Hi Lena, the contract welding shops we sell to can't find enough welders. They want a six-axis collaborative arm that they can carry to a big steel job, set down, teach by hand and leave to run the beads. They run it themselves and pay for their own repairs, so a fitter has to be able to change one joint's drive with hand tools, and the torch should take ordinary M6 contact tips. Plan on 1,000 a year. I'd like it built for under €7,500, without cart, welder and hose.

It has to carry 5 kg at 922 mm reach, counting everything that hangs on the wrist. Joints turn ±175° (elbow ±160°) at 180°/s, and it comes back to a taught point within 0.1 mm. The tool face is ISO 9409-1-50-4-M6. It welds MIG at 250 A with 1.0 mm wire, on our usual Ø27 mm hose, which ends in an M16 × 1.5 socket. The welder guides it in gloves and needs ten commands right there at the torch. Nozzles get knocked: 150 N mustn't break the torch or its mounting. People work beside it, so it must stop when it touches someone.

It stands on level steel plate, often oily, and has to hold there without drilling or tools. Keep the base inside a 350 mm circle, cables aside, and the whole thing under 35 kg without the hose, so that two people can lift it. If the power fails, the arm holds its pose and the base doesn't slide. Welding current must never find its way home through the arm's earth wire. The cart gives 48 V DC; protection is IP54. We build robots and have our own lathes, mills and benches. Castings and mouldings come from outside, there's no money for pressure-die tools, and one fitter should be able to build a joint's drive alone.

The designer's answer:

**What the reach asks of each joint**

The links add up to the reach: 425 mm of upper arm, 395 mm of forearm and a 102 mm wrist step make 922 mm. The payload alone puts 5 × 9.81 × 0.922 = 45 N·m on the shoulder. With the arm's own weight I estimate 123 N·m in the worst pose, and about 13 N·m at the first wrist joint. On level plate the base joint carries no weight; it only accelerates the arm.

A return within 0.1 mm rules out ordinary planetary gears. One arc minute of backlash is 0.27 mm at 922 mm. I take strain-wave gears, with a 19-bit encoder on each output: one count is 2π × 922 / 2¹⁹ = 0.011 mm.

**Two drives for six joints**

Six tailored drives would save a little mass and cost six sets of parts and spares. One size throughout fails. The large drive's bought parts weigh about 1.6 kg more than the small one's, so three of them at the wrist, 820 mm out, would add 4.8 × 9.81 × 0.82 = 39 N·m to the shoulder. So there are two sizes, three joints each.

- **Large:** 1.5 N·m × 120 × 0.75 = 135 N·m rated, 150 N·m peak. At 180°/s the motor turns at 3,600 rpm. Its stack is 26 mm long; one of 22 mm would give 1.27 N·m, and the joint 114 N·m, 7 % short of the shoulder's 123.
- **Small:** 14 N·m rated, which the gear sets, and 28 N·m peak, at 3,000 rpm.

One crossed-roller bearing carries each output's tilting load. The output flange is of 7075-T6, because the large one's M6 screws, tightened to 15 N·m, pull about 12.5 kN each and press on 44 mm² under the head. That is 282 MPa, more than 6061-T6 yields at. The gear and motor cases are of 6061-T6. At 3,000 of each size a year, these round parts come from bar on our lathes without special tooling.

Contact is sensed from motor current. Six torque sensors would feel a lighter touch, but I leave them out to save cost.

**Wires inside, welding hose outside**

Supply and data run through the hollow joints, from board to board. A thin tube that turns with the output keeps them off the fast rotor. Grommets at both ends grip the wires, so that in a large joint 175° of twist is spread over about 134 mm, and in a small one over 94. How long they last so is to be tested. The base cable's motor rail is limited to 14 A and shares three contacts per pole.

The hose can't follow. It is 27 mm thick, and the tubes have bores of 14 and 7 mm. It arches over the wrist and slides through an eye, 172 mm off the forearm's axis. A band clamp holds the eye's post, so the forearm needs no holes for it.

**A tube for one arm, a casting for the other**

The upper arm is straight, so it is a Ø90 × 4 mm aluminium tube, 283 mm long, with turned ends. A casting would need its own mould and long core and gain nothing. At 150 N·m the plain tube sees 150,000 / 22,250 = 7 MPa; its diameter is there for stiffness. Flanges are bonded and screwed into both ends, and soft collars cover the joints.

The forearm has to leave the elbow sideways and narrow from Ø116 to Ø80 mm. That is a casting, in A356, as are the housings, foot and base frame. With pressure-die tools ruled out, walls are cast 4 mm thick or more, and seats, faces and holes are machined afterwards. Each housing pattern serves three joints, or 3,000 pieces a year.

**Holding on oily plate**

Screw clamps need an edge within reach, and suction cups don't trust scale and oil. Three switchable magnets of 2,700 N each need a half turn of a handle. Four could rock on uneven plate and leave one with an air gap; three always sit. They stand on a 120 mm radius, which puts the frame's outermost corners in a 304 mm circle.

Against tipping, one magnet stands 180 mm from the line through the other two: 2,700 × 0.18 = 486 N·m, against the shoulder's 150 N·m peak, or 1.5 × 120 / 0.75 = 240 N·m when its brake catches a moving arm.

Turning is the tighter case. With friction of 0.1 the magnets bear (3 × 2,700 + 32.0 × 9.81) × 0.1 × 0.12 = 101 N·m. The controller therefore holds the base joint to 101 / 1.5 = 67 N·m, the usual margin. Its brake must obey the same limit in a power cut, when the gear's own friction adds to it. The 1.5 N·m brake of the other large joints would hold 180 N·m and could spin the whole base. Even half of its springs would put 0.75 × 120 / 0.75 = 120 N·m on the magnets, so this one gives 0.4 N·m: 0.4 × 120 / 0.75 = 64 N·m.

**A torch beside the hand**

A torch in line with the last joint would have its hose end against the wrist. It stands parallel instead, 170 mm to the side, on a 15 mm plate at the far end of the teaching handle. That leaves about 115 mm between the keys and the torch barrel for a gloved hand. A gloved fingertip is over 20 mm wide. Of ten keys at 13 mm pitch it would press two at once, and a longer handle would load the wrist, which has only 1 N·m to spare. So there are five keys of 16 × 11 mm, 21 mm apart, and each gives two commands, by a short and a long press. They are one silicone mat over a board inside the handle.

The price is a long lever. The nozzle's load point is 571 mm from the second wrist axis, so 28 / 0.571 = 49 N already turns the wrist away. For a 150 N sideways knock the weak section is the Ø14 × 1.5 mm brass neck where it leaves its body: 150 × 281 / 167 = 253 MPa. Only hard tube bears that, so the neck is soft-soldered; brazing would anneal it.

A pin in the clamp sets the torch's height and turn, so a replacement comes back to the same place. Contact tip, diffuser and nozzle are bought wear parts.

**Keeping 250 A out of the arm**

The current runs from hose to nipple, copper conductor, tip holder and tip. A PTFE sleeve and a laminate insulator keep it off the neck, and the torch's laminate barrel keeps it off the clamp. The other way in is from the work through the magnets. A 2 mm laminate plate, sleeved screws and ceramic dowels separate the foot from the frame.

**Building it and taking it apart**

One fitter stacks each drive on the bench, from its motor case outward, and threads its wires while both ends are open. The arm then grows from the foot. Each drive is screwed to one link, drive and housing slide together, and screws from the cap's side join them. Board and plugs follow, and the caps go on once all six joints are wired.

Repair goes the same way back. The leads through the joint are unplugged, and plugs too big for its tube are taken off their contacts. With cap and board off, eight M4 or six M3 screws free the housing from its drive, and no bonded joint has to be broken. Everything beyond that joint comes off with it, and the arm must be calibrated again.

**Check against the brief**

- **5 kg at 922 mm:** not shown yet. By estimate the worst pose takes 123 of the shoulder's 135 N·m and 13 of the wrist's 14, too close for a guess. Handle, bracket, torch and the hose's pull count towards the 5 kg; they and the arm must be weighed and both sums redone before release.
- **Speed and travel:** met joint by joint. The 14 A rail doesn't let all joints run at full speed and load at once. The hose has slack for welding, not for the full ranges; how far each joint may turn with it on must be worked out and put to the buyer. Inside the ranges the controller must keep arm and torch off the frame and each other.
- **0.1 mm return, guiding by hand, stopping on contact, IP54:** to be tested. At 180°/s the outstretched arm swings the nozzle, 820 + 571 = 1,391 mm from the shoulder, at π × 1.39 = 4.4 m/s, so near people the controller must cap its speed, at a value that force and pressure measurements to ISO/TS 15066 have to give.
- **Tool face, hose thread, M6 tips, 48 V:** met, with four M6 on a 50 mm circle, a Ø63 mm register, an M16 × 1.5 nipple, an M6 tip thread and 48 V motors.
- **Ten commands in gloves:** to be tested with gloves. Five keys give the ten commands. The next key begins at least 21 − 16 / 2 = 13 mm from the middle of the one pressed, so a fingertip up to 26 mm wide stays off it.
- **250 A with 1.0 mm wire:** neck, hose end and tip are rated for it; the heat at nipple and tip holder is to be tested.
- **150 N knock:** to be tested on the neck, whose tube must be ordered to yield above 253 MPa. The wrist gives way first in a slow push; a hard crash can still harm its gears. A sudden 150 N puts up to 150 × 0.571 = 86 N·m on them. If that is over their momentary limit, the torch needs a breakaway mount.
- **Base circle:** met, 304 of 350 mm.
- **Mass:** 32.0 of 35 kg, but frame, magnets, handle and torch are estimated, so a whole arm must be weighed first.
- **No drilling or tools:** met, by handles turned by hand. The hold on oily plate, 67 of 101 N·m, assumes the friction and the magnets' full pull, and needs a slip test.
- **Power failure:** all six joints have spring-applied brakes. By estimate they hold the pose: 180 N·m at the shoulder against 123, and 30 at the wrist against 13. The base joint's brake puts 64 N·m on magnets that bear 101, but with so weak a brake the arm swings on further. How far, and whether the base stays put, is to be tested on oily, painted and thin plate. The speed cap must allow for that swing. The set is for level plate only.
- **Welding current:** insulated at torch and foot; to be tested.
- **Drive change with hand tools:** met by the layout.
- **One fitter per drive:** met by the layout; the time is to be tested.
- **€7,500:** not costed; quotes and machining times must settle it. Two drive sizes, shared castings, a stock tube and no torque sensors serve it.

design.py (build123d, millimetres) builds the pieces and their assembly, and ends with product, the parts list, where each made piece names the folder of its shop programs. Its other words: bodies: what moves as one, the first standing still; joins: how the copies of a body hold; joints: a tree, each at 0 in the pose drawn; couples: gears, screws, belts and cables; cables: drawn only; order: each copy with the way it comes from, and how far; show: about six seconds of the product at work; stands: false if it is held, hung or bolted down; mounted: what a wall, door or bench holds; yearly: how many are made in a year; spec: the ratings, loads, sizes and flows of such a product; drives: what moves each axis; tools: tool points with their payload; harnesses: wires and cables with their ends, holds and runs, cut to length. Part 1 of 4:

FILE: design.py
"""Six-axis collaborative arm (5 kg, 922 mm) with teaching handle and MIG torch, on a frame with three switchable magnets."""

import math
from collections import namedtuple
from functools import cache
from types import SimpleNamespace

from build123d import *


# ---- Axes
SHOULDER_HEIGHT, UPPER_ARM, FOREARM, TOOL_FACE = 152, 425, 395, 100
BASE_YAW = 9
J2_ANGLE, J3_ANGLE, J4_ANGLE, J5_ANGLE, J6_ANGLE = -2, 80, 15, -94, -1  # from the middle of each range
TRAVEL, ELBOW_TRAVEL, SPEED = 175, 160, 180

# ---- Fits and threads
SEAM = 0.5
LEAD = 0.5  # lead-in chamfer
EDGE_BREAK = 0.3  # of the castings' cut edges that a hand meets
PILOT_PLAY, GLUE_PLAY, SOLDER_PLAY, DOWEL_PRESS, DOWEL_PLAY = 0.04, 0.06, 0.1, 0.02, 0.02  # on the diameter
SPIGOT_SWELL = 0.02  # an output flange's spigot grows by this as the cable tube is pressed in
BEARING_FIT = 0.012  # k5 and N6
CLOSE_FIT = 0.01  # H6/h5: the pilots that centre gear and encoders, and the bearing rings that slide
PITCH = {2: 0.4, 2.5: 0.45, 3: 0.5, 4: 0.7, 5: 0.8, 6: 1, 8: 1.25, 10: 1, 12: 1, 14: 1.5}
CLEAR = {2.5: 2.9, 3: 3.4, 4: 4.5, 5: 5.5, 6: 6.6, 8: 9}
CAP_HEAD = {2.5: (4.5, 2), 3: (5.5, 2.5), 4: (7, 3), 5: (8.5, 4), 6: (10, 5), 8: (13, 6)}  # ISO 4762: head, key
BUTTON_HEAD = {2.5: (4.7, 1.4, 1.5), 3: (5.7, 1.65, 2)}  # ISO 7380: head, height, key
SUNK_HEAD = 2.24  # ISO 10642: head over thread
WASHER, SPRING_WASHER, LOCK_WASHER, LUG = 1.6, 0.5, 2, 0.8
BOARD, PILLAR, BOARD_SCREW = 1.6, 5, 5
SEAT_SPIGOT, BRAKE_PILOT, WAVE_SPRING = 2, 1, 1
RING_HUB, RING_GAP, CODE_RING, RING_SCREW, CARRIER_LID, READ_GAP = 3, 0.5, 2, 2, 2, 0.8
GROOVE_W, FACE_SQUEEZE, SPIGOT_CORD, SPIGOT_GROOVE = 1.5, 0.25, 1, 0.8  # of the gears' O-rings


def joint_sizes(name):
    """Sizes of a joint as (large, small). z runs from the output face to the cap, x toward the branch."""
    size = lambda large, small: large if name == "Large" else small
    j = SimpleNamespace(name=name)
    # Housing
    j.d, j.out, j.branch, j.length, j.mark_angle = size((116, 73, 65, 137.5, -90), (80, 55, 47, 97.5, 90))
    j.room_d, j.branch_room_d = size((104, 85), (71, 55))
    j.seam_seal_d, j.seam_seal_z, j.mouth_d, j.mouth_z = size((112, 4.5, 109, 11), (77, 3.5, 75, 8))
    j.rim_d, j.rim, j.recess_d, j.cap_seal_d = size((96, 10, 102, 97), (63, 8, 67.6, 63))
    j.web_d, j.web, j.web_pilot = size((76, 5, 3), (49, 4, 2))
    j.notch_x, j.notch_w = size((43, 20), (28.5, 14))  # the wires' way past the web
    j.ring_bore, j.cap_pcd, j.cap_screws, j.cap_m, j.cap_first = size((97, 106.6, 4, 3, 45), (63, 72, 3, 2.5, 60))
    # Output flange, and the face that it is screwed to
    j.flange_d, j.flange, j.pilot_d, j.pilot = size((108, 6, 88, 6), (74, 4, 58, 4))
    j.m, j.flange_pcd, j.flange_screws, j.flange_first = size((4, 100, 10, 18), (3, 68, 8, 0))
    j.dowel_d, j.dowel, j.dowel_angle = size((4, 10, 108), (3, 8, 101))
    # Crossed-roller bearing
    j.roller_bore, j.race_d, j.roller_d, j.roller = size((24, 64, 85, 18), (12, 35, 55, 16))
    j.roller_z = j.flange + 1
    j.roller_top = j.roller_z + j.roller
    j.spigot_top = j.roller_z + size(6, 5)
    j.flange_seal_bore, j.flange_seal_z = j.roller_bore - 2 * SPIGOT_CORD, j.spigot_top - 1 - GROOVE_W / 2
    # Strain-wave gear set, sizes 25 and 14, high-torque type
    j.ratio = size(120, 100)
    j.gear, j.teeth_d, j.ring_gear_d, j.ring_gear, j.cup = size((25, 64, 85, 10, 30), (14, 36, 50, 6, 20))
    j.boss_d, j.boss, j.cup_z, j.cup_pcd, j.cup_m = size((44, 6, 19, 34, 6), (26, 5, 15, 19, 4))
    j.cup_dowel, j.cup_dowel_pcd = size((20, 37), (16, 20))
    j.screws, j.gear_screws, j.gear_pcd, j.gear_screw, j.gear_pilot = size((8, 12, 75, 45, 3), (6, 8, 44, 30, 2))
    j.gear_top = j.cup_z + j.cup
    j.gear_z = j.gear_top - j.ring_gear
    j.gear_screw_z = j.gear_top + size(7, 5) - j.gear_screw
    j.gear_room_d, j.gear_seal_bore, j.gear_cord = size((65.5, 66.5, 1), (37, 37.5, 0.8))  # the O-rings lie inside the screw circle
    j.groove_d, j.groove = j.gear_seal_bore + 2 * j.gear_cord, (1 - FACE_SQUEEZE) * j.gear_cord
    j.gear_seal_z = (j.gear_top + j.groove / 2, j.gear_z - j.groove / 2, j.roller_top + j.groove / 2)
    # Motor case, bearings and frameless motor
    j.case_d, j.case_pcd, j.seal_d, j.seal = size((92, 84, 32, 4), (62, 56, 21, 3))
    j.ball, j.journal_d, j.ball_d, j.ball_w, j.inner_ring_d = size((6805, 25, 37, 7, 28.8), (6802, 15, 24, 5, 17.9))
    j.stator_d, j.stator_bore, j.stack, j.end_turns, j.rotor_bore = size((76, 45, 26, 4, 30), (50, 31, 8, 3, 18))
    j.shaft_bore, j.shoulder_d, j.tube_d, j.tube_bore = size((19, 28, 18, 14), (10.8, 17, 10, 7))
    j.hub_d, j.tail_d, j.tube_end_d = j.journal_d - 1, j.journal_d - 2, j.tube_d - 1
    j.press = size(0.05, 0.04)  # H7/s6: wave generator and brake hub on the motor shaft, and the cable tube in the output flange
    j.track_d, j.ball_seat_d = j.journal_d - 0.1, j.ball_d + CLOSE_FIT
    j.tube_seal_z = j.gear_z + 1 - j.seal
    j.tube_track = (j.tube_seal_z - 2, j.tube_seal_z + j.seal + 2)
    j.front_ball_z = j.gear_top + j.seal + 1
    j.wall_top = j.front_ball_z + j.ball_w
    j.stack_z = j.wall_top + 1 + j.end_turns
    j.stack_top = j.stack_z + j.stack
    j.seat_z = j.stack_top + j.end_turns + 3
    # Brake, encoders and drive board
    j.seat, j.seat_hub_d, j.seat_angle, j.small_m = size((3, 42, 90, 3), (3, 28, 120, 2.5))
    j.brake_d, j.brake, j.brake_pcd, j.carrier_bore = size((70, 11, 61, 48), (46, 9, 38.5, 31))
    j.tube_ball, j.tube_ball_d, j.tube_ball_w = size((6703, 23, 4), (679, 14, 3))
    j.code_d, j.window_d, j.window_r = size((36, 10, 18.5), (23, 6, 12))  # where the two code rings meet; the sensor's window over them
    j.lead_r, j.lead_d = size((33, 9), (21, 5.5))
    j.board_d, j.board_bore, j.board_notch_r, j.socket_r = size((92, 10, 33, 22), (61, 5.5, 21, 17.5))
    j.centre_socket_r, j.branch_socket_r, j.signal_socket_r, j.signal_notch_r = size((30, 25, 30, 38), (18, 16.5, 21.5, 25))
    j.grommet_d, j.power_y, j.data_y, j.pillar = size((13, -1.7, 2.9, 5), (6.8, -1, 1.5, 6))  # power and data pass the grommets side by side
    j.data_socket, j.data_mouth = size(((17, 90), (39, -13)), ((10.5, 108), (23.5, -8.5)))  # toward the tube: radius and angle; toward the branch: x and y
    j.brake_z = j.seat_z + j.seat
    j.spring_z = j.brake_z - BRAKE_PILOT - WAVE_SPRING
    j.rear_ball_z = j.spring_z - j.ball_w
    j.carrier_z = j.brake_z + j.brake
    j.shaft_top = j.carrier_z + RING_HUB - RING_GAP
    j.code_z = j.shaft_top + RING_GAP + CODE_RING
    j.head_z = j.code_z + RING_GAP + CARRIER_LID
    j.carrier, j.carrier_hub_d = j.head_z - j.carrier_z, j.tube_ball_d + 3
    j.tube_ball_z = j.code_z + RING_HUB + 0.3
    j.carrier_top = j.tube_ball_z + j.tube_ball_w + 0.8
    j.board_z = j.head_z + BOARD + j.pillar
    j.flange_screw, j.cup_screw, j.housing_screw, j.seat_screw, j.brake_screw, j.cap_screw = size((12, 25, 16, 8, 20, 8), (10, 20, 12, 8, 16, 6))  # lengths
    j.cup_screw_z = j.cup_z + j.boss - j.cup_screw
    j.brake_screw_z = j.seat_z - SEAT_SPIGOT + 0.2 + j.brake_screw
    j.motor_amps, j.brake_watts, j.preload = size((12.7, 8, 150), (1.6, 5, 50))  # the preload, in N, is more than the gear's thrust
    j.rated, j.peak = size((135, 150), (14, 28))  # N m at the joint: motor x ratio x 0.75, or what the gear bears without end (140 and 14)
    return j


LARGE, SMALL = joint_sizes("Large"), joint_sizes("Small")
CAP_RING, CAP_WALL, CAP_FLANGE = 3, 2, 1.5
GATE_SINK, GATE_POCKET_D, GATE_POCKET = 0.5, 4, 0.8  # room for a gate's vestige: a flat on a cap's rim, pockets in the housing under its ring
CAP_SEAL, CAP_SEAL_ROOM = 2, 1.35  # foam, which the thin ring can squeeze between its few screws
MARK_D, MARK = 1.5, 4  # zero marks at the seams
SCORE = 0.4  # depth of the seam lines on forearm and handle
CASE_DOWEL, CASE_DOWEL_ANGLE = 12, 180  # clocks a drive in its housing
DOWEL_SLOT = 0.6  # the cup dowels' radial room in the output flange
DISC_Z, DISC, DISC_GAP, SPLINES = 2, 2, 0.1, 12
PEGS = {"Nano-Fit": (1.7, 3.22, 2.5, 0), "MR30": (1, 3.2, 3.5, 6)}  # of the sockets: hole, depth behind the mouth, pitch of the pins, span over their row
BRAKE_ANGLE, ENCODER_ANGLE, THERMISTOR_MOUTH = 135, 50, (-39, 12)  # where their leads come up
BUS_BORE, WRIST_BORE, DATA_BORE, GROMMET_SLIT, GROMMET_LIP = 4, 2.5, 1.6, 0.1, 1  # each bore is 0.1 to 0.2 under its bundle
SPREADER_W, SPREADER_Y, SPREADER_STEP_Y, SPREADER_STEP, SPREADER_SCREW = 44, -14, -38, 2, 20  # the heat spreader under a large bridge
PAD_W, PAD_L, PAD = 40, 15, 2.5  # its gap pad, as fitted
SPREADER_Z = LARGE.brake_z + LARGE.web
SPREADER_H = LARGE.board_z - PAD - SPREADER_Z

# ---- Magnet frame and foot
MAGNET_ANGLES = (-90, 30, 150)
MAGNET_R, MAGNET_W, MAGNET_L, MAGNET_H, MAGNET_TOP = 120, 74, 54, 50, 11
MAGNET_SCREWS = [(u, z) for u in (-19, 19) for z in (15, 40)]
COVER_SCREWS = [(x, y) for x in (-16, 16) for y in (-26, 26)]
STEM_D, GRIP_D, GRIP_L, GRIP_Z = 17, 17, 58, 101
FRAME_FLOOR, FRAME_H, FRAME_FLAT, FORK_BACK, EAR, EAR_END = 3, 85, 83, 84, 5, 146
RISER_FLAT, RISER_END, FRAME_CORNER, EAR_CORNER = 76, 80, 8.5, 0.5
FORK_PLAY = 0.1
INSULATION = 2  # under the foot and its screws: keeps the welding current out of the arm's earth wire
FRAME_TOP = FRAME_H - INSULATION
FRAME_ROOMS, FRAME_DISH_D, FRAME_WEB_Z = [(76, 43), (68, 60)], 108, 66  # half widths and tops of the hollow; the dish under the foot
FRAME_DRAFT, FRAME_BLEND = 2, 3  # of the hollow
FIXTURE_HOLES = [(x, y) for x in (-30, 30) for y in (-30, 30)]  # hold the casting on the mill and are plugged afterwards
SLOT_L, SLOT_W, SLOT_Z, SLOT_DEPTH = 62, 16, 23, 18
FOOT_D, FOOT_RIM, FOOT_NECK, FOOT_PCD, FOOT_SEAT, POCKET_W, POCKET_R = 149, 15, 67, 132, 20, 24, 58.6
FOOT_H = SHOULDER_HEIGHT - LARGE.out
FOOT_WASHER_D, FOOT_WASHER = 14, 1.2  # DIN 988
FOOT_ROOM = [(0, 0), (106, 0), (102, 60), (LARGE.branch_room_d + 1, 68), (LARGE.branch_room_d, FOOT_H), (0, FOOT_H)]
GLAND_Z, GLAND_X, GLAND_M, BASE_CABLE_D = 11, 70, 14, 8
EARTH_Y, EARTH_Z, EARTH_BOSS_D = 46, 24, 15

# ---- Upper arm and forearm
UPPER_D = 90
UPPER_WALL, UPPER_SEAT_D = 4, 83
ARM_FLANGE_D, ARM_FLANGE_BORE, ARM_SPIGOT, ARM_SCREW_Z, ARM_SCREWS = 110, 68, 30, 13, 5
COLLAR_D, COLLAR_BAND, COLLAR_H, COLLAR_WALL = 117, 10, 22, 2.5
FORE_D, ELBOW_END = 80, 90
FORE_SPIGOT, FORE_SCREW_Z, FORE_SCREWS, FORE_FIRST, FORE_SEAT_D, WRIST_FLANGE_BORE = 24, 12, 4, 22.5, 74, 50
ELBOW_WIDTHS, ELBOW_BULGE = (LARGE.d, 114, 109, 102, 93, 84, FORE_D), 14  # from the joint to the tube
ELBOW_WALLS = (16, 14, 9, 6, 5, 4.5, 4)
FORE_END, FORE_BORE = FOREARM - SMALL.branch, FORE_D - 2 * ELBOW_WALLS[-1]
TIE_Z, TIE_MOUNT = (102, 292), 5
UPPER_L = UPPER_ARM - 2 * (LARGE.branch + LARGE.flange)

# ---- Tool end: z runs out of the tool face, x toward the torch
ISO_PCD, ISO_D, ISO_RECESS_D, ISO_RECESS, ISO_DOWEL = 50, 63, 31.5, 5, 6  # ISO 9409-1-50-4-M6
TOOL_Z = SMALL.out - TOOL_FACE
TOOL_D, LIGHT_Z, LIGHT, LIGHT_D, LIGHTS = 78, -31, 5, 79, 8
TOOL_NECK_D, TOOL_PILOT, TOOL_ROOM_D, TOOL_FLOOR, TOOL_SCREW_Z, LIGHT_PLAY = 74.4, 2, 59, 9, -20, GATE_SINK
COLLAR_DOWEL_ANGLE = 56
PORT_Z, PORT_X, BUTTON_ANGLES = -16, 37, (-90, 90)
PORT_DEPTH = 14  # socket and buttons behind their seats
TOOL_BOARD_D, TOOL_BOARD_BORE, TOOL_PILLAR, TOOL_PILLAR_R, TOOL_PILLAR_ANGLES = 56, 18, 15, 23, (65, 200, 295)
TOOL_SOCKETS = [(15, 22.5), (13, 155), (15, 100), (15, 255), (13, 218)]  # radius and angle for power, M12 socket, the two buttons and CAN
PLUG_REACH, PLUG_TAIL, PLUG_ANGLE, LEAD_D, LEAD_Z = 23, 28, 120, 4.5, 13

# ---- Teaching handle and bracket
HANDLE = 127
SHELL = [(79, -4.5), (79, 3), (78, 11), (62, 20), (54.5, 28), (57, 38), (65, 50), (69, 66), (70, 96), (71, HANDLE - SEAM)]
SHELL_SEAM_Z = 117
SHELL_WALL = 2.5
SHELL_SCREWS, SHELL_SCREW_X, CORE_SCREWS = [(y, z) for y in (-27.5, 27.5) for z in (66, 110)], -4, [(0, 70), (0, 100)]
CORE_D, CORE_BORE, CORE_TOP, CORE_FOOT, CORE_SPIGOT, CORE_FLAT = 29, 14, 8, 10, 3, 13
KEY_PITCH, KEY_W, KEY_H, KEY_ROWS, KEY_TOP_R = 21, 16, 11, (65, 86, 107), 36  # a gloved fingertip is over 20 mm wide
KEY_BOARD_W, KEY_BOARD_Z, KEY_BOARD_SCREWS = 46, (50, 115), (54, 85.5, 111)
KEY_FLAT, KEY_SOCKET = 12, (56, 17)
KEY_BOARD_X = KEY_FLAT + PILLAR
SWITCH, MAT, MAT_Z, MAT_SQUEEZE = 2.2, 1.2, 57.5, 0.4
PLATE, PLATE_W, PLATE_END_W, PLATE_BACK = 15, 64, 44, 32
PLATE_DOWEL, PLATE_SINK = (27, 20), 4  # the dowel's radius and angle; depth of the screw heads
TORCH_X = 170
CLAMP_H, CLAMP_W, CLAMP_BACK, CLAMP_TONGUE, CLAMP_GAP = 30, 55, 21, 40, 1
CLAMP_EAR, CLAMP_EAR_Y, CLAMP_NOSE, CLAMP_NOSE_W, CLAMP_SCREW_Y, CLAMP_SCREW_Z, CLAMP_SCREW_X = 14, 18, 25, 15, 22.5, (7.5, 22.5), 13
TORCH_PIN_Z, TORCH_PIN = 22.5, 2  # the pin that sets the torch's height and turn in the clamp
TONGUE_SCREWS = [(-31, -10), (-31, 10)]

# ---- Torch, along its own axis
BARREL_D, BARREL_BORE, BARREL_Z, BARREL_END = 37, 28.4, -2, 159
BODY_D, BODY_END, BODY_THREAD, BODY_SPIGOT = 38, 190, 30, 18
NECK_WALL, NECK_SEAT, CONDUCTOR_D, GAS_BORE, SLEEVE_PLAY, LINER_D, LINER_BORE = 1.5, 22, 10, 7, 0.1, 4, 1.5
NIPPLE_D, NIPPLE_KEY, NIPPLE_THREAD, NIPPLE_NOSE_D = 22, 19, 16, 18
CONTACT_D, CONTACT, HEAT_PLAY = 8.9, 2.5, 0.3  # the conductor's plain ends; the play that keeps insulator and diffuser out of its joints
LINER_HEAD_D, LINER_HEAD, WIRE_BORE, HOSE_BORE, HOSE_GAS_PCD = 5.5, 8, 2, 12, 9.6
HOSE_Z, FERRULE_Z, NIPPLE_BACK, NIPPLE_Z, NIPPLE_NOSE_Z, CONDUCTOR_Z, NIPPLE_END = -24, 50, 92, 111, 120, 124, 135
BODY_Z, HOSE_FLOOR = BARREL_END - BODY_SPIGOT, NIPPLE_BACK - 1
LINER_Z = HOSE_FLOOR - LINER_HEAD
INSULATOR_D, INSULATOR_END = 16, 151  # its spigot in the body
COLLET_D, COLLET_TIP_D, COLLET_Z, COLLET_CONE, COLLET_SLIT, COLLET_GRIP, NUT_TRAVEL = 33, 29, -20, 14, 3, 0.08, 1.5
NUT_D, NUT_Z, NUT_END, RIB_D, RIB_Z, RIB_END, RIBS, RIB_GAP = 40, -27, 14, 44, -9, 6, 8, 5
NUT_THREAD, FINE_PITCH, NUT_SPIGOT = 35, 1.5, 9
SPRING_WIRE, SPRING_D, SPRING_TOP_D, SPRING_BOW = 2.5, 35.5, 32.5, 190
SPRING_GRIP = 0.6  # the nut's spigot opens the first coils by so much
SPRING_PITCHES = [3.2] * 4 + [8.3] * 12 + [3.4] * 3
HOSE_D = 27
NECK_D, NECK_KNEE, NECK_ANGLE, NECK_R, NECK_TAIL = 14, 374, 23, 60, 22
NECK_BORE, NECK_Z = NECK_D - 2 * NECK_WALL, BODY_END - NECK_SEAT
SEAT_D, SEAT_COLLAR, SEAT_RIBS = 22, 10, 3
SEAT_SOCKET, SEAT_END, SEAT_GRIP = 12, 34, 0.08
TIP_HOLDER_D, TIP_HOLDER_KEY, TIP_HOLDER_Z, CONDUCTOR_END, GAS_Z, DIFFUSER_END, TIP_Z = 13, 11, 37, 44, 49, 56, 62
NOZZLE_D, NOZZLE_TIP_D, NOZZLE_TAPER, NOZZLE_END = 23, 18, 70, 86
NOZZLE_SLITS, NOZZLE_SLIT, SLIT_END, NOZZLE_BAND_Z, NOZZLE_BAND_W, NOZZLE_BAND = 4, 0.8, 28, 14, 8, 0.8
NOZZLE_BORE, TIP, TIP_STUD = 20, 21, 7

# ---- Hose holder on the forearm
HOLDER_Z, HOLDER_HEIGHT, SADDLE_W, SADDLE_WALL, SADDLE_LIP, BAND_W, BAND, EYE_D = 214, 172, 24, 3, 3, 14, 0.8, 32
T_BOLT, SADDLE_LUG = 13, 6  # off the band and off the lip
BAND_BOSS, POST_D, SADDLE_GRIP, LOCK_NUT = 12, 12, 0.4, 4
POST_FOOT_L, POST_FOOT_W, POST_FOOT_H, POST_FOOT_Y = 44, 16, 10, 50  # it bridges the band
POST_SCREWS, INSERT_D, INSERT, INSERT_BOSS_D = [(-15, 0), (15, 0)], 6, 7, 12

# ---- The pins of the plugs, from 1 on
VOLTS = 48
BUS_NETS = ("+48V",) * 3 + ("GND",) * 3 + ("CTRL",)  # three contacts share each pole: 4.7 and 5.3 A, of the 6 A that each bears in a full housing
WRIST_NETS, CAN_NETS = ("+48V", "GND", "CTRL"), ("CANH", "CANL")
MOTOR_NETS, BRAKE_NETS, THERMISTOR_NETS = ("U", "V", "W"), ("CTRL", "BRAKE"), ("WINDING_HEAT", "GND")
ENCODER_NETS = ("+3V3", "GND", "SCK", "MISO", "CS_MOTOR", "CS_OUTPUT")
KEY_NETS = ("+24V", "GND", "RS485_A", "RS485_B")
TOOL_NETS = KEY_NETS + ("DI0", "DI1", "DO0", "DO1")


# ======== Sketches and holes that many pieces share

def polar(r, angle):
    return r * math.cos(math.radians(angle)), r * math.sin(math.radians(angle))


def circle(d, count, first=0):
    """Places on a pitch circle."""
    return [polar(d / 2, first + 360 * k / count) for k in range(count)]


def corners(profile):
    """A profile's corners as (diameter, z). A third number in a corner chamfers it."""
    points = []
    for before, (d, z, *bevel), after in zip(profile[-1:] + profile, profile, profile[1:] + profile):
        if not bevel:
            points.append((d, z))
        for other in (before, after) if bevel else ():
            share = bevel[0] / math.hypot((other[0] - d) / 2, other[1] - z)
            points.append((d + (other[0] - d) * share, z + (other[1] - z) * share))
    return points


def half_section(profile, plane=Plane.XZ):
    with BuildSketch(plane) as sketch:
        add(Face(Wire.make_polygon([(d / 2, z) for d, z in corners(profile)])))
    return sketch.sketch


def ring(bore, d, z0, z1):
    return [(bore, z0), (d, z0), (d, z1), (bore, z1)]


def score(d, z):
    """A V-shaped seam line round a skin."""
    return [(d - 2 * SCORE, z), (d + 2 * SCORE, z - 2 * SCORE), (d + 2 * SCORE, z + 2 * SCORE)]


def above(z):
    return Plane((0, 0, z), (1, 0, 0), (0, 0, 1))


def below(z):
    return Plane((0, 0, z), (1, 0, 0), (0, 0, -1))


def radial(r, angle, z):
    """The plane that touches a cylinder from outside; its x runs along the axis."""
    return Plane((*polar(r, angle), z), (0, 0, 1), (*polar(1, angle), 0))


# Like holes in one face. how: drill, tap, ream or mill; head: a counterbore's (diameter, depth); sink: a countersink's diameter.
Holes = namedtuple("Holes", "name face places d depth how blind head sink", defaults=("drill", False, None, None))


def core_depth(holes):
    """How deep the tap drill's full diameter goes."""
    return holes.depth + 3 * PITCH[holes.d]


def drill(*groups):
    """Cuts groups of holes into the part that is being built."""
    for holes in groups:
        d, depth = holes.d, holes.depth
        mouth = [(d, 0)]
        if holes.head:
            mouth = [(holes.head[0], 0), (holes.head[0], -holes.head[1]), (d, -holes.head[1])]
        if holes.sink:
            mouth = [(holes.sink, 0), (d, (d - holes.sink) / 2)]
        floor = [(0, -depth)]
        if holes.blind and holes.how == "tap":
            core = d - PITCH[d]
            floor = [(core, -depth), (core, -core_depth(holes)), (0, -core_depth(holes) - 0.18 * core)]
        if holes.blind and holes.how == "ream":
            floor = [(d - 0.2, -depth), (d - 0.2, -depth - 0.6), (0, -depth - 0.6 - 0.18 * (d - 0.2))]
        outline = Wire.make_polygon([(across / 2, 0, z) for across, z in [(0, 0), *mouth, (d, -depth), *floor]])
        with Locations(*[holes.face.location * Pos(*place) for place in holes.places]):
            add(Solid.revolve(Face(outline), 360, Axis.Z), mode=Mode.SUBTRACT)


def turned(profile, *holes):
    """A round piece: its half section revolved, then drilled."""
    with BuildPart() as piece:
        revolve(half_section(profile), Axis.Z)
        drill(*holes)
    return piece.part


def mount_holes(j, face):
    """The screw circle and dowel that take an output flange."""
    return [Holes("flange screws", face, circle(j.flange_pcd, j.flange_screws, j.flange_first), j.m, j.m + 4, "tap", True),
            Holes("dowel", face, [polar(j.flange_pcd / 2, j.dowel_angle)], j.dowel_d - DOWEL_PRESS, j.dowel / 2, "ream", True)]


def mount_pilot(j, face):
    """Half section of the bore that centres an output flange."""
    profile = [(0, 0), (j.pilot_d + 2 * LEAD, 0), (j.pilot_d, -LEAD), (j.pilot_d, -j.pilot - 1), (0, -j.pilot - 1)]
    return half_section(profile, Plane(face.origin, face.x_dir, -face.y_dir))


def axis_of(face):
    return Axis(face.origin, face.z_dir)


# ======== Joint housings and caps

def branch_face(j):
    return Plane((j.branch, 0, j.out), (0, 0, 1), (1, 0, 0))


def branch_blend(j):
    """The branch: a loft from its round face to a saddle just under the barrel's skin, broad at the flanks and tight in the crotch."""
    r, rows = j.d / 2, []
    for t in [k / 8 for k in range(9)]:
        rows.append([])
        for c, s in circle(2, 48):
            on_barrel = lambda y, z: Vector(math.sqrt((r - 0.2) ** 2 - y * y), y, z)
            spread = (j.length - j.out - r - 0.5 if s > 0 else 7) + 0.3 * r * c * c
            mouth, corner, toe = Vector(j.branch, r * c, r * s), on_barrel((r - 1) * c, r * s), on_barrel((r - 0.3) * c, (r + spread) * s)
            guide = Vector((j.branch + corner.X) / 2, r * c, r * s)
            rows[-1].append(mouth * (1 - t) ** 3 + guide * 3 * t * (1 - t) ** 2 + corner * 3 * t * t * (1 - t) + toe * t ** 3)
    rows.append([Vector(1, 0.9 * p.Y, 0.9 * p.Z) for p in rows[-1]])
    wires = [Wire(Edge.make_spline([p + Vector(0, 0, j.out) for p in row], periodic=True, parameters=list(range(49)))) for row in rows]
    return Solid(Shell([Face(wires[0]), *Shell.make_loft(wires[:-1]).faces(), *Shell.make_loft(wires[-2:], True).faces(), Face(wires[-1])]))


def housing_skin(j, stock=0):
    with BuildPart() as skin:
        revolve(half_section(ring(0, j.d, SEAM - stock, j.length + stock), Plane.XZ.rotated((0, 0, 170))), Axis.Z)
        add(branch_blend(j))
        if stock:
            extrude(skin.faces().filter_by(Plane.YZ).sort_by(Axis.X)[-1], stock)
    return skin.part


def housing_room(j, stock=1.5, prints=0):
    """What the core leaves free: barrel and branch, with the web that carries the drive. All of it"""
    web_z, web_top, rim_z = j.brake_z - j.web_pilot, j.brake_z + j.web + stock, j.length - j.rim
    with BuildPart() as room:
        with BuildSketch(branch_face(j).offset(prints)):
            Circle(j.branch_room_d / 2)
        extrude(amount=-j.branch - prints)
        with BuildSketch(above(web_z)):
            Rectangle(2 * (j.branch - j.pilot - 3), j.d)
            with Locations((j.notch_x + j.notch_w, 0)):
                RectangleRounded(2 * j.notch_w, j.notch_w, 4, mode=Mode.SUBTRACT)
        extrude(amount=web_top - web_z, mode=Mode.SUBTRACT)
        revolve(half_section([(0, -prints), (j.room_d, -prints), (j.room_d, web_z, 2), (j.web_d - 2 * stock, web_z), (j.web_d - 2 * stock, web_top), (j.room_d, web_top, 2),
                              (j.room_d, rim_z - 4, 1.5), (j.rim_d - 2 * stock, rim_z), (j.rim_d - 2 * stock, j.length + prints), (0, j.length + prints)], Plane.YZ), Axis.Z)
    return room.part


def case_dowel(j):
    return [polar(j.case_pcd / 2, CASE_DOWEL_ANGLE)]


def housing_screws(j, spreader=False):
    """The screws that hold a drive to the web. In a large joint two longer ones hold the heat spreader as well."""
    return [(x, y) for x, y in circle(j.case_pcd, j.screws, 180 / j.screws) if spreader == (j is LARGE and y < 0 and abs(x) < SPREADER_W / 2)]


def gate_pockets(j):
    """One for each way that the cap ring can be turned."""
    return circle((j.recess_d + j.d) / 2, j.cap_screws)


def housing_holes(j):
    return [Holes("housing screws", above(j.brake_z + j.web), circle(j.case_pcd, j.screws, 180 / j.screws), CLEAR[j.m], j.web),
            Holes("seat screw heads", above(j.brake_z + j.web), circle(j.case_pcd, 2, j.seat_angle), CAP_HEAD[j.small_m][0] + 0.5, j.web),
            Holes("case dowel", above(j.brake_z + j.web), case_dowel(j), j.dowel_d + DOWEL_PLAY, j.web, "ream"),
            Holes("cap screws", above(j.length), circle(j.cap_pcd, j.cap_screws, j.cap_first), j.cap_m, j.cap_screw - 0.5, "tap", True),
            Holes("gate pockets", above(j.length), gate_pockets(j), GATE_POCKET_D, GATE_POCKET, "mill", True),
            *mount_holes(j, branch_face(j)),
            Holes("zero mark", below(SEAM), [(-j.d / 2 - 0.2, 0)], MARK_D, MARK, "mill", True),
            Holes("zero mark", branch_face(j), [polar(j.d / 2 + 0.2, j.mark_angle)], MARK_D, MARK, "mill", True)]


def housing(j):
    recess_z = j.length - CAP_FLANGE - CAP_SEAL_ROOM
    with BuildPart() as piece:
        add(housing_skin(j))
        add(housing_room(j), mode=Mode.SUBTRACT)
        for seats in ([(0, SEAM), (j.seam_seal_d + 2 * LEAD, SEAM), (j.seam_seal_d, SEAM + LEAD), (j.seam_seal_d, j.seam_seal_z), (j.mouth_d, j.seam_seal_z), (j.mouth_d, j.mouth_z), (0, j.mouth_z)],
                      [(0, j.brake_z - j.web_pilot - 1), (j.case_d, j.brake_z - j.web_pilot - 1), (j.case_d, j.brake_z), (j.web_d, j.brake_z), (j.web_d, j.brake_z + j.web), (j.rim_d, j.brake_z + j.web),
                       (j.rim_d, recess_z), (j.recess_d, recess_z), (j.recess_d, j.length), (0, j.length)]):
            revolve(half_section(seats, Plane.YZ), Axis.Z, mode=Mode.SUBTRACT)
        revolve(mount_pilot(j, branch_face(j)), axis_of(branch_face(j)), mode=Mode.SUBTRACT)
        drill(*housing_holes(j))
    return piece.part


def cap_profile(j):
    top, d = CAP_RING - 0.5, j.ring_bore - 0.6
    return [(0, top - CAP_WALL), (d - 2 * CAP_WALL - 0.2, top - CAP_WALL), (d - 2 * CAP_WALL, -CAP_FLANGE), (j.recess_d - 0.5, -CAP_FLANGE), (j.recess_d - 0.6, 0), (d, 0), (d - 0.2, top, 0.4), (0, top)]


def cap_gate_x(j):
    return max(d for d, *_ in cap_profile(j)) / 2 - GATE_SINK


def cap(j):
    with BuildPart() as piece:
        revolve(half_section(cap_profile(j)), Axis.Z)
        split(bisect_by=Plane.YZ.offset(cap_gate_x(j)), keep=Keep.BOTTOM)
    return piece.part


def cap_ring_holes(j):
    head, height, _ = BUTTON_HEAD[j.cap_m]
    return Holes("cap screws", above(CAP_RING), circle(j.cap_pcd, j.cap_screws, j.cap_first), CLEAR[j.cap_m], CAP_RING, head=(head + 0.3, height))


def cap_ring(j):
    with BuildPart() as piece:
        revolve(half_section([(j.ring_bore, 0), (j.d - 0.6, 0), (j.d - 0.8, CAP_RING), (j.ring_bore + 0.2, CAP_RING)]), Axis.Z)
        fillet(piece.edges().filter_by(GeomType.CIRCLE).group_by(Axis.Z)[-1], 0.8)
        drill(cap_ring_holes(j))
    return piece.part


# ======== Made pieces of a joint's drive. All of them

def output_flange_profile(j):
    """The cable tube is pressed in down to the thin floor, which also takes a grommet. An O-ring seals the spigot in the bearing's inner ring."""
    pilot_d, spigot_d, floor = j.pilot_d - PILOT_PLAY, j.roller_bore - CLOSE_FIT - SPIGOT_SWELL, BOARD - j.pilot
    root_d, low, high = j.roller_bore - 2 * SPIGOT_GROOVE, j.flange_seal_z - GROOVE_W / 2, j.flange_seal_z + GROOVE_W / 2
    return [(j.board_bore, -j.pilot), (pilot_d, -j.pilot, LEAD), (pilot_d, 0), (j.flange_d, 0), (j.flange_d, j.flange, 0.4), (j.race_d - 2, j.flange), (j.race_d - 2, j.roller_z), (spigot_d, j.roller_z),
            (spigot_d, low), (root_d, low), (root_d, high), (spigot_d, high), (spigot_d, j.spigot_top, 0.3), (j.tube_end_d, j.spigot_top, 0.3), (j.tube_end_d, floor), (j.board_bore, floor)]


def cup_dowels(j):
    """They pass from the output flange through the bearing's inner ring into the cup's boss."""
    return circle(j.cup_dowel_pcd, 2, 180 / j.screws)


def dowel_slots(j):
    """Outlines and depth of the cup dowels' seats in the output flange. The spigot alone centres it; the dowels bear only on the flanks of these radial slots."""
    with BuildSketch(above(j.roller_z)) as sketch:
        for x, y in cup_dowels(j):
            with Locations((x, y)):
                SlotCenterToCenter(DOWEL_SLOT, j.dowel_d + PILOT_PLAY, rotation=math.degrees(math.atan2(y, x)))
    return sketch.sketch, j.dowel_d + 0.5


def flange_holes(j, thickness):
    """The holes of a flange that is screwed to a branch, the foot or the elbow."""
    return [Holes("flange screws", above(thickness), circle(j.flange_pcd, j.flange_screws, j.flange_first), CLEAR[j.m], thickness),
            Holes("dowel", above(thickness), [polar(j.flange_pcd / 2, j.dowel_angle)], j.dowel_d + 0.05, thickness, "ream")]


def output_flange_holes(j):
    return [*flange_holes(j, j.flange),
            Holes("cup screws", below(-j.pilot), circle(j.cup_pcd, j.screws), CLEAR[j.cup_m], j.pilot + j.roller_z, head=(CAP_HEAD[j.cup_m][0] + 0.5, j.cup_screw_z + j.pilot))]


def output_flange(j):
    slots, depth = dowel_slots(j)
    with BuildPart() as piece:
        revolve(half_section(output_flange_profile(j)), Axis.Z)
        extrude(slots, -depth, mode=Mode.SUBTRACT)
        drill(*output_flange_holes(j))
    return piece.part


def gear_case_profile(j):
    """A rebate in each face takes an O-ring: against the circular spline, and against the bearing's outer ring."""
    z0, z1, d = j.roller_top - j.gear_pilot, j.gear_z + j.gear_pilot, j.case_d - 1
    low, high = j.roller_top + j.groove, j.gear_z - j.groove
    return [(j.roller_d, z0, LEAD), (d, z0, 0.3), (d, z1, 0.3), (j.ring_gear_d, z1, LEAD), (j.ring_gear_d, j.gear_z), (j.groove_d, j.gear_z), (j.groove_d, high), (j.gear_room_d, high),
            (j.gear_room_d, low), (j.groove_d, low), (j.groove_d, j.roller_top), (j.roller_d, j.roller_top)]


def gear_case_holes(j):
    return [Holes("gear screws", above(j.gear_z), circle(j.gear_pcd, j.gear_screws), CLEAR[j.m], j.gear_z - j.roller_top)]


def motor_case_profile(j):
    z0, d, seat_d, land = j.gear_top - j.gear_pilot, j.case_d - PILOT_PLAY, j.stator_d, j.gear_top + j.seal
    return [(j.ring_gear_d, z0, LEAD), (d, z0, 0.3), (d, j.seat_z, 0.3), (seat_d, j.seat_z, LEAD), (seat_d, j.stack_z), (seat_d - 2, j.stack_z), (seat_d - 2, j.wall_top),
            (j.ball_seat_d, j.wall_top, LEAD), (j.ball_seat_d, j.front_ball_z), (j.seal_d - 1, j.front_ball_z), (j.seal_d - 1, land),
            (j.seal_d, land), (j.seal_d, j.gear_top, LEAD), (j.ring_gear_d, j.gear_top)]


def motor_case_holes(j):
    return [Holes("gear screws", below(j.gear_top), circle(j.gear_pcd, j.gear_screws), j.m, j.gear_screw_z + j.gear_screw - j.gear_top + 1.2, "tap", True),
            Holes("housing screws", above(j.seat_z), circle(j.case_pcd, j.screws, 180 / j.screws), j.m, 2 * j.m + 1, "tap", True),
            Holes("seat screws", above(j.seat_z), circle(j.case_pcd, 2, j.seat_angle), j.small_m, 6, "tap", True),
            Holes("case dowel", above(j.seat_z), case_dowel(j), j.dowel_d - DOWEL_PRESS, CASE_DOWEL / 2, "ream", True)]


def motor_case(j):
    with BuildPart() as piece:
        revolve(half_section(motor_case_profile(j)), Axis.Z)
        revolve(half_section(ring(j.groove_d - 2 * GROOVE_W, j.groove_d, j.gear_top, j.gear_top + j.groove)), Axis.Z, mode=Mode.SUBTRACT)  # for the O-ring against the circular spline
        drill(*motor_case_holes(j))
    return piece.part


def motor_shaft_profile(j):
    """From the gear: wave generator, the seal's track with its lead-in, front bearing, rotor, rear bearing, brake hub and code ring."""
    nose_d, hub_d, journal_d, tail_d, rotor_d = j.tail_d + j.press, j.hub_d + j.press, j.journal_d + BEARING_FIT, j.tail_d - CLOSE_FIT, j.rotor_bore - GLUE_PLAY
    z0, nose_top, collar_d, hub_z, tail_z = j.gear_z + 1, j.gear_top - 0.5, j.rotor_bore + 3, j.brake_z - BRAKE_PILOT, j.shaft_top - RING_HUB
    return [(j.shaft_bore, z0), (nose_d, z0, 0.3), (nose_d, nose_top), (j.hub_d, nose_top), (j.track_d, nose_top + 1.2), (j.track_d, j.front_ball_z - 0.5), (journal_d, j.front_ball_z),
            (journal_d, j.wall_top), (j.shoulder_d, j.wall_top), (j.shoulder_d, j.wall_top + 1.5), (collar_d, j.wall_top + 1.5), (collar_d, j.stack_z), (rotor_d, j.stack_z), (rotor_d, j.stack_top),
            (j.shoulder_d, j.stack_top + 0.5), (j.shoulder_d, j.rear_ball_z), (journal_d, j.rear_ball_z), (journal_d, hub_z, 0.15), (hub_d, hub_z), (hub_d, tail_z, 0.15), (tail_d, tail_z),
            (tail_d, j.shaft_top, 0.3), (j.shaft_bore, j.shaft_top)]


def brake_seat_profile(j):
    """One bore takes the rear bearing, its wave spring and the brake's pilot."""
    d, spigot_d, z0 = j.case_d - PILOT_PLAY, j.stator_d - CLOSE_FIT, j.seat_z - SEAT_SPIGOT
    return [(j.ball_seat_d, j.rear_ball_z, LEAD), (j.seat_hub_d, j.rear_ball_z), (j.seat_hub_d, z0), (spigot_d, z0, LEAD), (spigot_d, j.seat_z), (d, j.seat_z), (d, j.brake_z, LEAD), (j.ball_seat_d, j.brake_z, 0.2)]


def brake_seat_holes(j):
    face = above(j.brake_z)
    return [Holes("housing screws", face, circle(j.case_pcd, j.screws, 180 / j.screws), CLEAR[j.m], j.seat),
            Holes("seat screws", face, circle(j.case_pcd, 2, j.seat_angle), CLEAR[j.small_m], j.seat),
            Holes("case dowel", face, case_dowel(j), j.dowel_d + 0.1, j.seat),
            Holes("brake screws", face, brake_screws(j), j.small_m, j.seat + SEAT_SPIGOT, "tap"),
            Holes("motor leads", face, [(-j.lead_r, 0)], j.lead_d, j.seat + SEAT_SPIGOT)]


def brake_screws(j):
    return circle(j.brake_pcd, 3, 30)


def pillars(j):
    return circle(j.brake_pcd, 3, 90)


def lead_slot(j):
    """The way of the motor's leads past brake, carrier and read head."""
    with BuildSketch(above(j.brake_z)) as sketch:
        with Locations((-j.lead_r - 5, 0)):
            SlotCenterToCenter(10, j.lead_d + 1)
    return sketch.sketch


def carrier_profile(j):
    """A lid over the code rings. Its hub holds the cable tube's bearing inside and centres the read head outside."""
    spigot_d, z0, lid_z = j.carrier_bore + 3 - CLOSE_FIT, j.carrier_z - BRAKE_PILOT + 0.1, j.head_z - CARRIER_LID
    hub_d, seat_d, lip_z = j.carrier_hub_d - PILOT_PLAY, j.tube_ball_d - BEARING_FIT, j.tube_ball_z + j.tube_ball_w
    return [(j.carrier_bore, z0), (spigot_d, z0, 0.2), (spigot_d, j.carrier_z), (j.brake_d, j.carrier_z, 0.3), (j.brake_d, j.head_z, 0.3), (hub_d, j.head_z), (hub_d, j.carrier_top, LEAD),
            (j.tube_ball_d - 1.5, j.carrier_top), (j.tube_ball_d - 1.5, lip_z), (seat_d, lip_z), (seat_d, lid_z, LEAD), (j.carrier_bore, lid_z)]


def carrier_holes(j):
    return [Holes("brake screws", above(j.head_z), brake_screws(j), CLEAR[j.small_m], j.carrier, head=(CAP_HEAD[j.small_m][0] + 0.5, j.head_z - j.brake_screw_z)),
            Holes("pillars", above(j.head_z), pillars(j), j.small_m, j.carrier, "tap"),
            Holes("sensor window", above(j.head_z), [polar(j.window_r, ENCODER_ANGLE)], j.window_d, CARRIER_LID)]


def carrier(j):
    with BuildPart() as piece:
        revolve(half_section(carrier_profile(j)), Axis.Z)
        extrude(lead_slot(j), j.brake + j.carrier, mode=Mode.SUBTRACT)
        drill(*carrier_holes(j))
    return piece.part


def cable_tube_profile(j):
    """The seal runs on a raised track, hardened and ground, with a lead-in for its lip. Code ring and bearing sit side by side on the upper end."""
    foot_d, shank_d, tail_d, (low, high) = j.tube_end_d + j.press, j.tube_d - 0.4, j.tube_end_d - CLOSE_FIT, j.tube_track
    z0, foot, tail, top = BOARD - j.pilot, j.spigot_top + 1, j.shaft_top + RING_GAP, j.tube_ball_z + j.tube_ball_w + 0.3
    return [(j.tube_bore, z0), (foot_d, z0, 0.3), (foot_d, foot), (shank_d, foot), (shank_d, low - 1), (j.tube_d, low), (j.tube_d, high), (shank_d, high + 1),
            (shank_d, tail), (tail_d, tail), (tail_d, top, 0.3), (j.tube_bore, top, 0.4)]


def spreader_plan():
    with BuildSketch() as plan:
        Circle(LARGE.rim_d / 2 - 0.2)
        with Locations((0, SPREADER_Y)):
            Rectangle(SPREADER_W, LARGE.rim_d, align=(Align.CENTER, Align.MAX), mode=Mode.INTERSECT)
        fillet(plan.vertices(), 2)
    return plan.sketch


def spreader_recess():
    """Diameter and height of the room for brake, carrier and read head."""
    return LARGE.brake_d + 1, LARGE.head_z + BOARD + 0.3 - SPREADER_Z


def spreader_holes():
    j = LARGE
    return [Holes("housing screws", above(SPREADER_H), housing_screws(j, True), CLEAR[j.m], SPREADER_H, head=(CAP_HEAD[j.m][0] + 0.5, SPREADER_H - SPREADER_SCREW + j.housing_screw))]


def make_heat_spreader():
    """It stands on the housing's web, on heat paste, and reaches in over the read head. With the gap pad it takes the bridge's 7 W to the housing at about 3 K/W."""
    recess_d, recess = spreader_recess()
    with BuildPart() as piece:
        extrude(spreader_plan(), SPREADER_H, (0, 0, 1))
        revolve(half_section(ring(0, recess_d, 0, recess)), Axis.Z, mode=Mode.SUBTRACT)
        with Locations((0, SPREADER_STEP_Y, SPREADER_H)):  # clears the pins of the bus socket
            Box(2 * SPREADER_W, SPREADER_W, SPREADER_STEP, align=(Align.CENTER, Align.MAX, Align.MAX), mode=Mode.SUBTRACT)
        drill(*spreader_holes())
    return piece.part


# ======== Bought pieces of a joint's drive. All of them

def race(j, play):
    """The line of the crossed rollers, from the output side up."""
    middle, d = j.roller_top - 8, j.race_d + play
    return [(d, middle - 2), (d + 3, middle), (d, middle + 2)]


def roller_inner(j):
    top = j.cup_z + 2
    profile = [(j.roller_bore, j.roller_z, LEAD), (j.race_d, j.roller_z), *race(j, 0), (j.race_d, top), (j.boss_d, top, LEAD), (j.boss_d, j.cup_z), (j.roller_bore, j.cup_z)]
    return turned(profile, Holes("cup screws", above(j.cup_z), circle(j.cup_pcd, j.screws), CLEAR[j.cup_m], j.roller),
                  Holes("cup dowels", above(j.cup_z), cup_dowels(j), j.dowel_d - CLOSE_FIT, j.roller, "ream"))


def roller_outer(j):
    z0, d = j.roller_z + 1, j.roller_d - CLOSE_FIT
    profile = [(d, z0, LEAD), (j.race_d + 0.1, z0), *race(j, 0.1), (j.race_d + 0.1, j.roller_top), (d, j.roller_top, LEAD)]
    return turned(profile, Holes("gear screws", below(z0), circle(j.gear_pcd, j.gear_screws), CLEAR[j.m], j.roller, head=(CAP_HEAD[j.m][0] + 0.5, j.gear_screw_z - z0)))


def flexspline(j):
    floor, d, bore = j.cup_z + 3, j.teeth_d - 1, j.teeth_d - 2
    profile = [(j.tube_d + 1, j.cup_z), (j.boss_d - CLOSE_FIT, j.cup_z, LEAD), (j.boss_d - CLOSE_FIT, floor), (d, floor), (d, j.gear_z - 1), (j.teeth_d - 0.2, j.gear_z), (j.teeth_d - 0.2, j.gear_top - 0.5),
               (bore, j.gear_top - 0.5), (bore, floor + 0.5), (j.boss_d, floor + 0.5), (j.boss_d, j.cup_z + j.boss), (j.tube_d + 1, j.cup_z + j.boss)]
    return turned(profile, Holes("cup screws", below(j.cup_z), circle(j.cup_pcd, j.screws), j.cup_m, j.boss, "tap"),
                  Holes("cup dowels", above(j.cup_z + j.boss), cup_dowels(j), j.dowel_d + CLOSE_FIT, j.boss, "ream"))

def circular_spline(j):
    d = j.ring_gear_d - CLOSE_FIT
    return turned([(j.teeth_d, j.gear_z), (d, j.gear_z, LEAD), (d, j.gear_top, LEAD), (j.teeth_d, j.gear_top)],
                  Holes("gear screws", above(j.gear_top), circle(j.gear_pcd, j.gear_screws), CLEAR[j.m], j.ring_gear))


def wave_generator(j):
    step, d, top = j.gear_z + 1, j.teeth_d - 2.2, j.gear_top - 0.5
    return turned([(j.hub_d, step - j.seal, 0.3), (j.hub_d + 4, step - j.seal), (j.hub_d + 4, j.gear_z + 0.5), (d, j.gear_z + 0.5, LEAD), (d, top, LEAD), (j.tail_d, top, 0.15), (j.tail_d, step), (j.hub_d, step)])


def stator(j):
    d, coil_d, coil_bore = j.stator_d - GLUE_PLAY, j.stator_d - 3, j.stator_bore + 2
    low, high = j.stack_z - j.end_turns, j.stack_top + j.end_turns
    return turned([(coil_bore, low, 1), (coil_d, low, 1), (coil_d, j.stack_z), (d, j.stack_z, 0.4), (d, j.stack_top), (coil_d, j.stack_top), (coil_d, high, 1), (coil_bore, high, 1),
                   (coil_bore, j.stack_top), (j.stator_bore, j.stack_top), (j.stator_bore, j.stack_z), (coil_bore, j.stack_z)])


def rotor(j):
    return turned([(j.rotor_bore, j.stack_z, LEAD), (j.stator_bore - 1, j.stack_z), (j.stator_bore - 1, j.stack_top), (j.rotor_bore, j.stack_top)])


def ball_row(j, play):
    d, z, r = j.inner_ring_d + play, j.ball_w / 2, j.ball_w / 4 + play / 2
    return [(d, z - r), (d + 2 * r, z), (d, z + r)]


def ball_inner(j):
    return turned([(j.journal_d, 0, 0.3), (j.inner_ring_d, 0), *ball_row(j, 0), (j.inner_ring_d, j.ball_w), (j.journal_d, j.ball_w, 0.3)])


def ball_outer(j):
    return turned([(j.inner_ring_d + 0.1, 0), (j.ball_d, 0, 0.3), (j.ball_d, j.ball_w, 0.3), (j.inner_ring_d + 0.1, j.ball_w), *ball_row(j, 0.1)[::-1]])


def tube_ball_inner(j):
    return turned([(j.tube_end_d, 0, 0.2), (j.tube_end_d + 2, 0), (j.tube_end_d + 2, j.tube_ball_w), (j.tube_end_d, j.tube_ball_w, 0.2)])


def tube_ball_outer(j):
    return turned([(j.tube_end_d + 2.1, 0), (j.tube_ball_d, 0, 0.2), (j.tube_ball_d, j.tube_ball_w, 0.2), (j.tube_end_d + 2.1, j.tube_ball_w)])


def bearing_spring(j):
    return turned(ring(j.ball_d - 4, j.ball_d - 0.4, 0, WAVE_SPRING))


def wire_grommet(j, bore):
    """One hole for the power wires and one for the data pair, each slit to the rim. It is laid round the threaded wires and pushed home.
    One at each end of the cable tube grips them, so that they twist only in between."""
    top = BOARD + GROMMET_LIP
    with BuildPart() as piece:
        revolve(half_section([(0, -GROMMET_LIP), (j.grommet_d, -GROMMET_LIP, LEAD), (j.grommet_d, 0), (j.board_bore, 0), (j.board_bore, BOARD), (j.grommet_d, BOARD), (j.grommet_d, top, LEAD), (0, top)]), Axis.Z)
        with BuildSketch(above(top)):
            for y, d in ((j.power_y, bore), (j.data_y, DATA_BORE)):
                with Locations((0, y)):
                    Circle(d / 2)
                    Rectangle(GROMMET_SLIT, j.grommet_d / 2, align=(Align.CENTER, Align.MIN if y > 0 else Align.MAX))
        extrude(amount=-top - GROMMET_LIP, mode=Mode.SUBTRACT)
    return piece.part


def make_gap_pad():  # FETs, shunts and thermistor sink into it
    with BuildPart() as piece:
        with Locations((0, SPREADER_Y)):
            Box(PAD_W, PAD_L, PAD, align=(Align.CENTER, Align.MAX, Align.MIN))
    return piece.part


def lip_seal(bore, d, width):  # drawn as fitted, without its oversize
    return turned([(bore + 2, 0), (d, 0, 0.3), (d, width, 0.3), (bore + 2, width), (bore, width / 2 + 0.3), (bore, width / 2 - 0.3)])


def seam_seal(j):  # made to order by a seal maker, and drawn as fitted
    return turned([(j.flange_d, SEAM), (j.seam_seal_d, SEAM), (j.seam_seal_d, j.seam_seal_z, 0.3), (j.flange_d + 1, j.seam_seal_z), (j.flange_d, SEAM + 1)])


def brake(j):
    """Spring-applied brake, drawn released: counter plate, room for the disc, then armature and coil."""
    bore, disc_d, z0, floor = j.hub_d + 6, j.brake_pcd - 6, j.brake_z - BRAKE_PILOT, j.carrier_z - BRAKE_PILOT
    plate, armature, recess_d = j.brake_z + DISC_Z - DISC_GAP, j.brake_z + DISC_Z + DISC + DISC_GAP, j.carrier_bore + 3
    with BuildPart() as piece:
        revolve(half_section([(bore, z0), (j.ball_d, z0, 0.2), (j.ball_d, j.brake_z), (j.brake_d, j.brake_z), (j.brake_d, j.carrier_z), (recess_d, j.carrier_z, 0.2),
                              (recess_d, floor), (bore, floor), (bore, armature), (disc_d, armature), (disc_d, plate), (bore, plate)]), Axis.Z)
        extrude(lead_slot(j), j.brake, mode=Mode.SUBTRACT)
        drill(Holes("brake screws", above(j.carrier_z), brake_screws(j), CLEAR[j.small_m], j.brake))
    return piece.part


def brake_spline(j, z, play=0):
    with BuildSketch(above(z)) as sketch:
        Circle(j.hub_d / 2 + 1.5 + play)
        with PolarLocations(j.hub_d / 2 + 1.5, SPLINES):
            Rectangle(1.8 + 2 * play, 2.5 + 2 * play)
    return sketch.sketch


def brake_hub(j):
    with BuildPart() as piece:
        extrude(brake_spline(j, j.brake_z - BRAKE_PILOT), j.brake - 1)
        Hole(j.hub_d / 2, j.length)
    return piece.part


def brake_disc(j):
    """It slides on the hub's splines, so that the armature presses it on to the counter plate and both faces grip."""
    z = j.brake_z + DISC_Z
    with BuildPart() as piece:
        revolve(half_section(ring(0, j.brake_pcd - 7, z, z + DISC)), Axis.Z)
        extrude(brake_spline(j, z, PILOT_PLAY), DISC, mode=Mode.SUBTRACT)
    return piece.part


def ring_screws(j):
    """The threads of the set screws in the motor's code ring and in the output's."""
    return [Holes("set screw", radial(d / 2, 0, top - RING_HUB / 2), [(0, 0)], RING_SCREW, (d - bore) / 2 + 0.2, "tap")
            for d, bore, top in ((j.carrier_bore - 2, j.tail_d, j.shaft_top), (j.tube_end_d + 2 * RING_SCREW, j.tube_end_d, j.code_z + RING_HUB))]


def motor_encoder_ring(j):
    z0, d, bore = j.shaft_top - RING_HUB, j.carrier_bore - 2, j.code_d + 2 * RING_GAP
    return turned([(j.tail_d, z0, 0.15), (d, z0), (d, j.code_z), (bore, j.code_z), (bore, j.shaft_top), (j.tail_d, j.shaft_top)], ring_screws(j)[0])


def output_encoder_ring(j):
    z0, top, hub_d = j.code_z - CODE_RING, j.code_z + RING_HUB, j.tube_end_d + 2 * RING_SCREW
    return turned([(j.tube_end_d, z0, 0.1), (j.code_d, z0), (j.code_d, j.code_z), (hub_d, j.code_z), (hub_d, top), (j.tube_end_d, top)], ring_screws(j)[1])


def read_head(j):
    with BuildPart() as piece:
        revolve(half_section(ring(j.carrier_hub_d, j.brake_d, j.head_z, j.head_z + BOARD)), Axis.Z)
        with BuildSketch(above(j.head_z)):  # the sensor
            with PolarLocations(j.window_r, 1, ENCODER_ANGLE):
                Rectangle(j.window_d - 1.5, 2.5)
        extrude(amount=j.code_z + READ_GAP - j.head_z)
        extrude(lead_slot(j), j.board_z - j.brake_z, mode=Mode.SUBTRACT)
        drill(Holes("pillars", above(j.head_z + BOARD), pillars(j), j.small_m + 0.2, BOARD))
    return piece.part


# ======== Circuit boards, bare. All of them

# A side-entry socket: the middle of its mouth, and the angle that this faces.
Socket = namedtuple("Socket", "family nets mouth facing")


def power_sockets(j):
    """J1 toward the cable tube, J2 toward the branch, J3, of another series, for the motor. The large J1 has a further pin, behind the wrist's fuse."""
    nets = BUS_NETS if j is LARGE else WRIST_NETS
    return [Socket("Nano-Fit", nets + ("WRIST",) * (j is LARGE), (0, -j.centre_socket_r), 90), Socket("Nano-Fit", nets, (j.branch_socket_r, 0.8), 0),
            Socket("MR30" if j is LARGE else "XA", MOTOR_NETS, (-j.socket_r, 0), 180)]


def signal_sockets(j):
    """J4 for the brake, J5 for the encoders, CAN toward the cable tube (J6) and toward the branch (J7), and on a large board J8 for the winding's thermistor."""
    toward_notch = lambda mouth: (mouth, -math.copysign(90, mouth[1]))
    return [Socket("GH", BRAKE_NETS, polar(j.signal_socket_r, BRAKE_ANGLE), BRAKE_ANGLE), Socket("GH", ENCODER_NETS, polar(j.signal_socket_r, ENCODER_ANGLE), ENCODER_ANGLE),
            Socket("GH", CAN_NETS, polar(*j.data_socket), j.data_socket[1] + 180), Socket("GH", CAN_NETS, *toward_notch(j.data_mouth)),
            *[Socket("GH", THERMISTOR_NETS, *toward_notch(THERMISTOR_MOUTH))] * (j is LARGE)]


def tool_sockets():
    kinds = (("Nano-Fit", WRIST_NETS[1:]), ("CLIK-Mate", TOOL_NETS), ("GH", ("BUTTON1", "GND")), ("GH", ("BUTTON2", "GND")), ("GH", CAN_NETS))
    return [Socket(*kind, polar(r, angle), angle + 180) for kind, (r, angle) in zip(kinds, TOOL_SOCKETS)]


def peg_holes(socket):
    d, back, pitch, more = PEGS[socket.family]
    half = ((len(socket.nets) - 1) * pitch + more) / 2
    return Holes("pegs", Plane((*socket.mouth, BOARD), (*polar(1, socket.facing), 0), (0, 0, 1)), [(-back, -half), (-back, half)], d, BOARD)


def drive_board(j):
    with BuildPart() as piece:
        with BuildSketch():
            Circle(j.board_d / 2)
            Circle(j.board_bore / 2, mode=Mode.SUBTRACT)
            for r, angle, width in ((j.board_notch_r + 2, 0, 10), (j.board_notch_r - 1, 180, 10), (j.signal_notch_r, BRAKE_ANGLE, 6), (j.signal_notch_r, ENCODER_ANGLE, 9)):
                with PolarLocations(r + 10, 1, angle):
                    RectangleRounded(20, width, 2, mode=Mode.SUBTRACT)
            with Locations(*pillars(j)):
                Circle(j.small_m / 2 + 0.1, mode=Mode.SUBTRACT)
        extrude(amount=BOARD)
        drill(*[peg_holes(socket) for socket in power_sockets(j) if socket.family in PEGS])
    return piece.part


def tool_pillars():
    return [polar(TOOL_PILLAR_R, angle) for angle in TOOL_PILLAR_ANGLES]


def make_tool_board():
    return turned(ring(TOOL_BOARD_BORE, TOOL_BOARD_D, 0, BOARD), Holes("pillars", above(BOARD), tool_pillars(), SMALL.small_m + 0.2, BOARD), peg_holes(tool_sockets()[0]))


def make_key_board():
    """x runs along the handle."""
    with BuildPart() as piece:
        with BuildSketch():
            with Locations((sum(KEY_BOARD_Z) / 2, 0)):
                RectangleRounded(KEY_BOARD_Z[1] - KEY_BOARD_Z[0], KEY_BOARD_W, 4)
            with Locations(*[(z, 0) for z in KEY_BOARD_SCREWS]):
                Circle(SMALL.small_m / 2 + 0.1, mode=Mode.SUBTRACT)
        extrude(amount=BOARD)
    return piece.part


# ======== Magnet frame and foot

def three_ways(half):
    """An outline with three like arms, from the corners on one side of an arm."""
    arm = [(u, -t) for u, t in half] + half[::-1]
    return [Vector(u, t).rotate(Axis.Z, angle) for angle in MAGNET_ANGLES for u, t in arm]
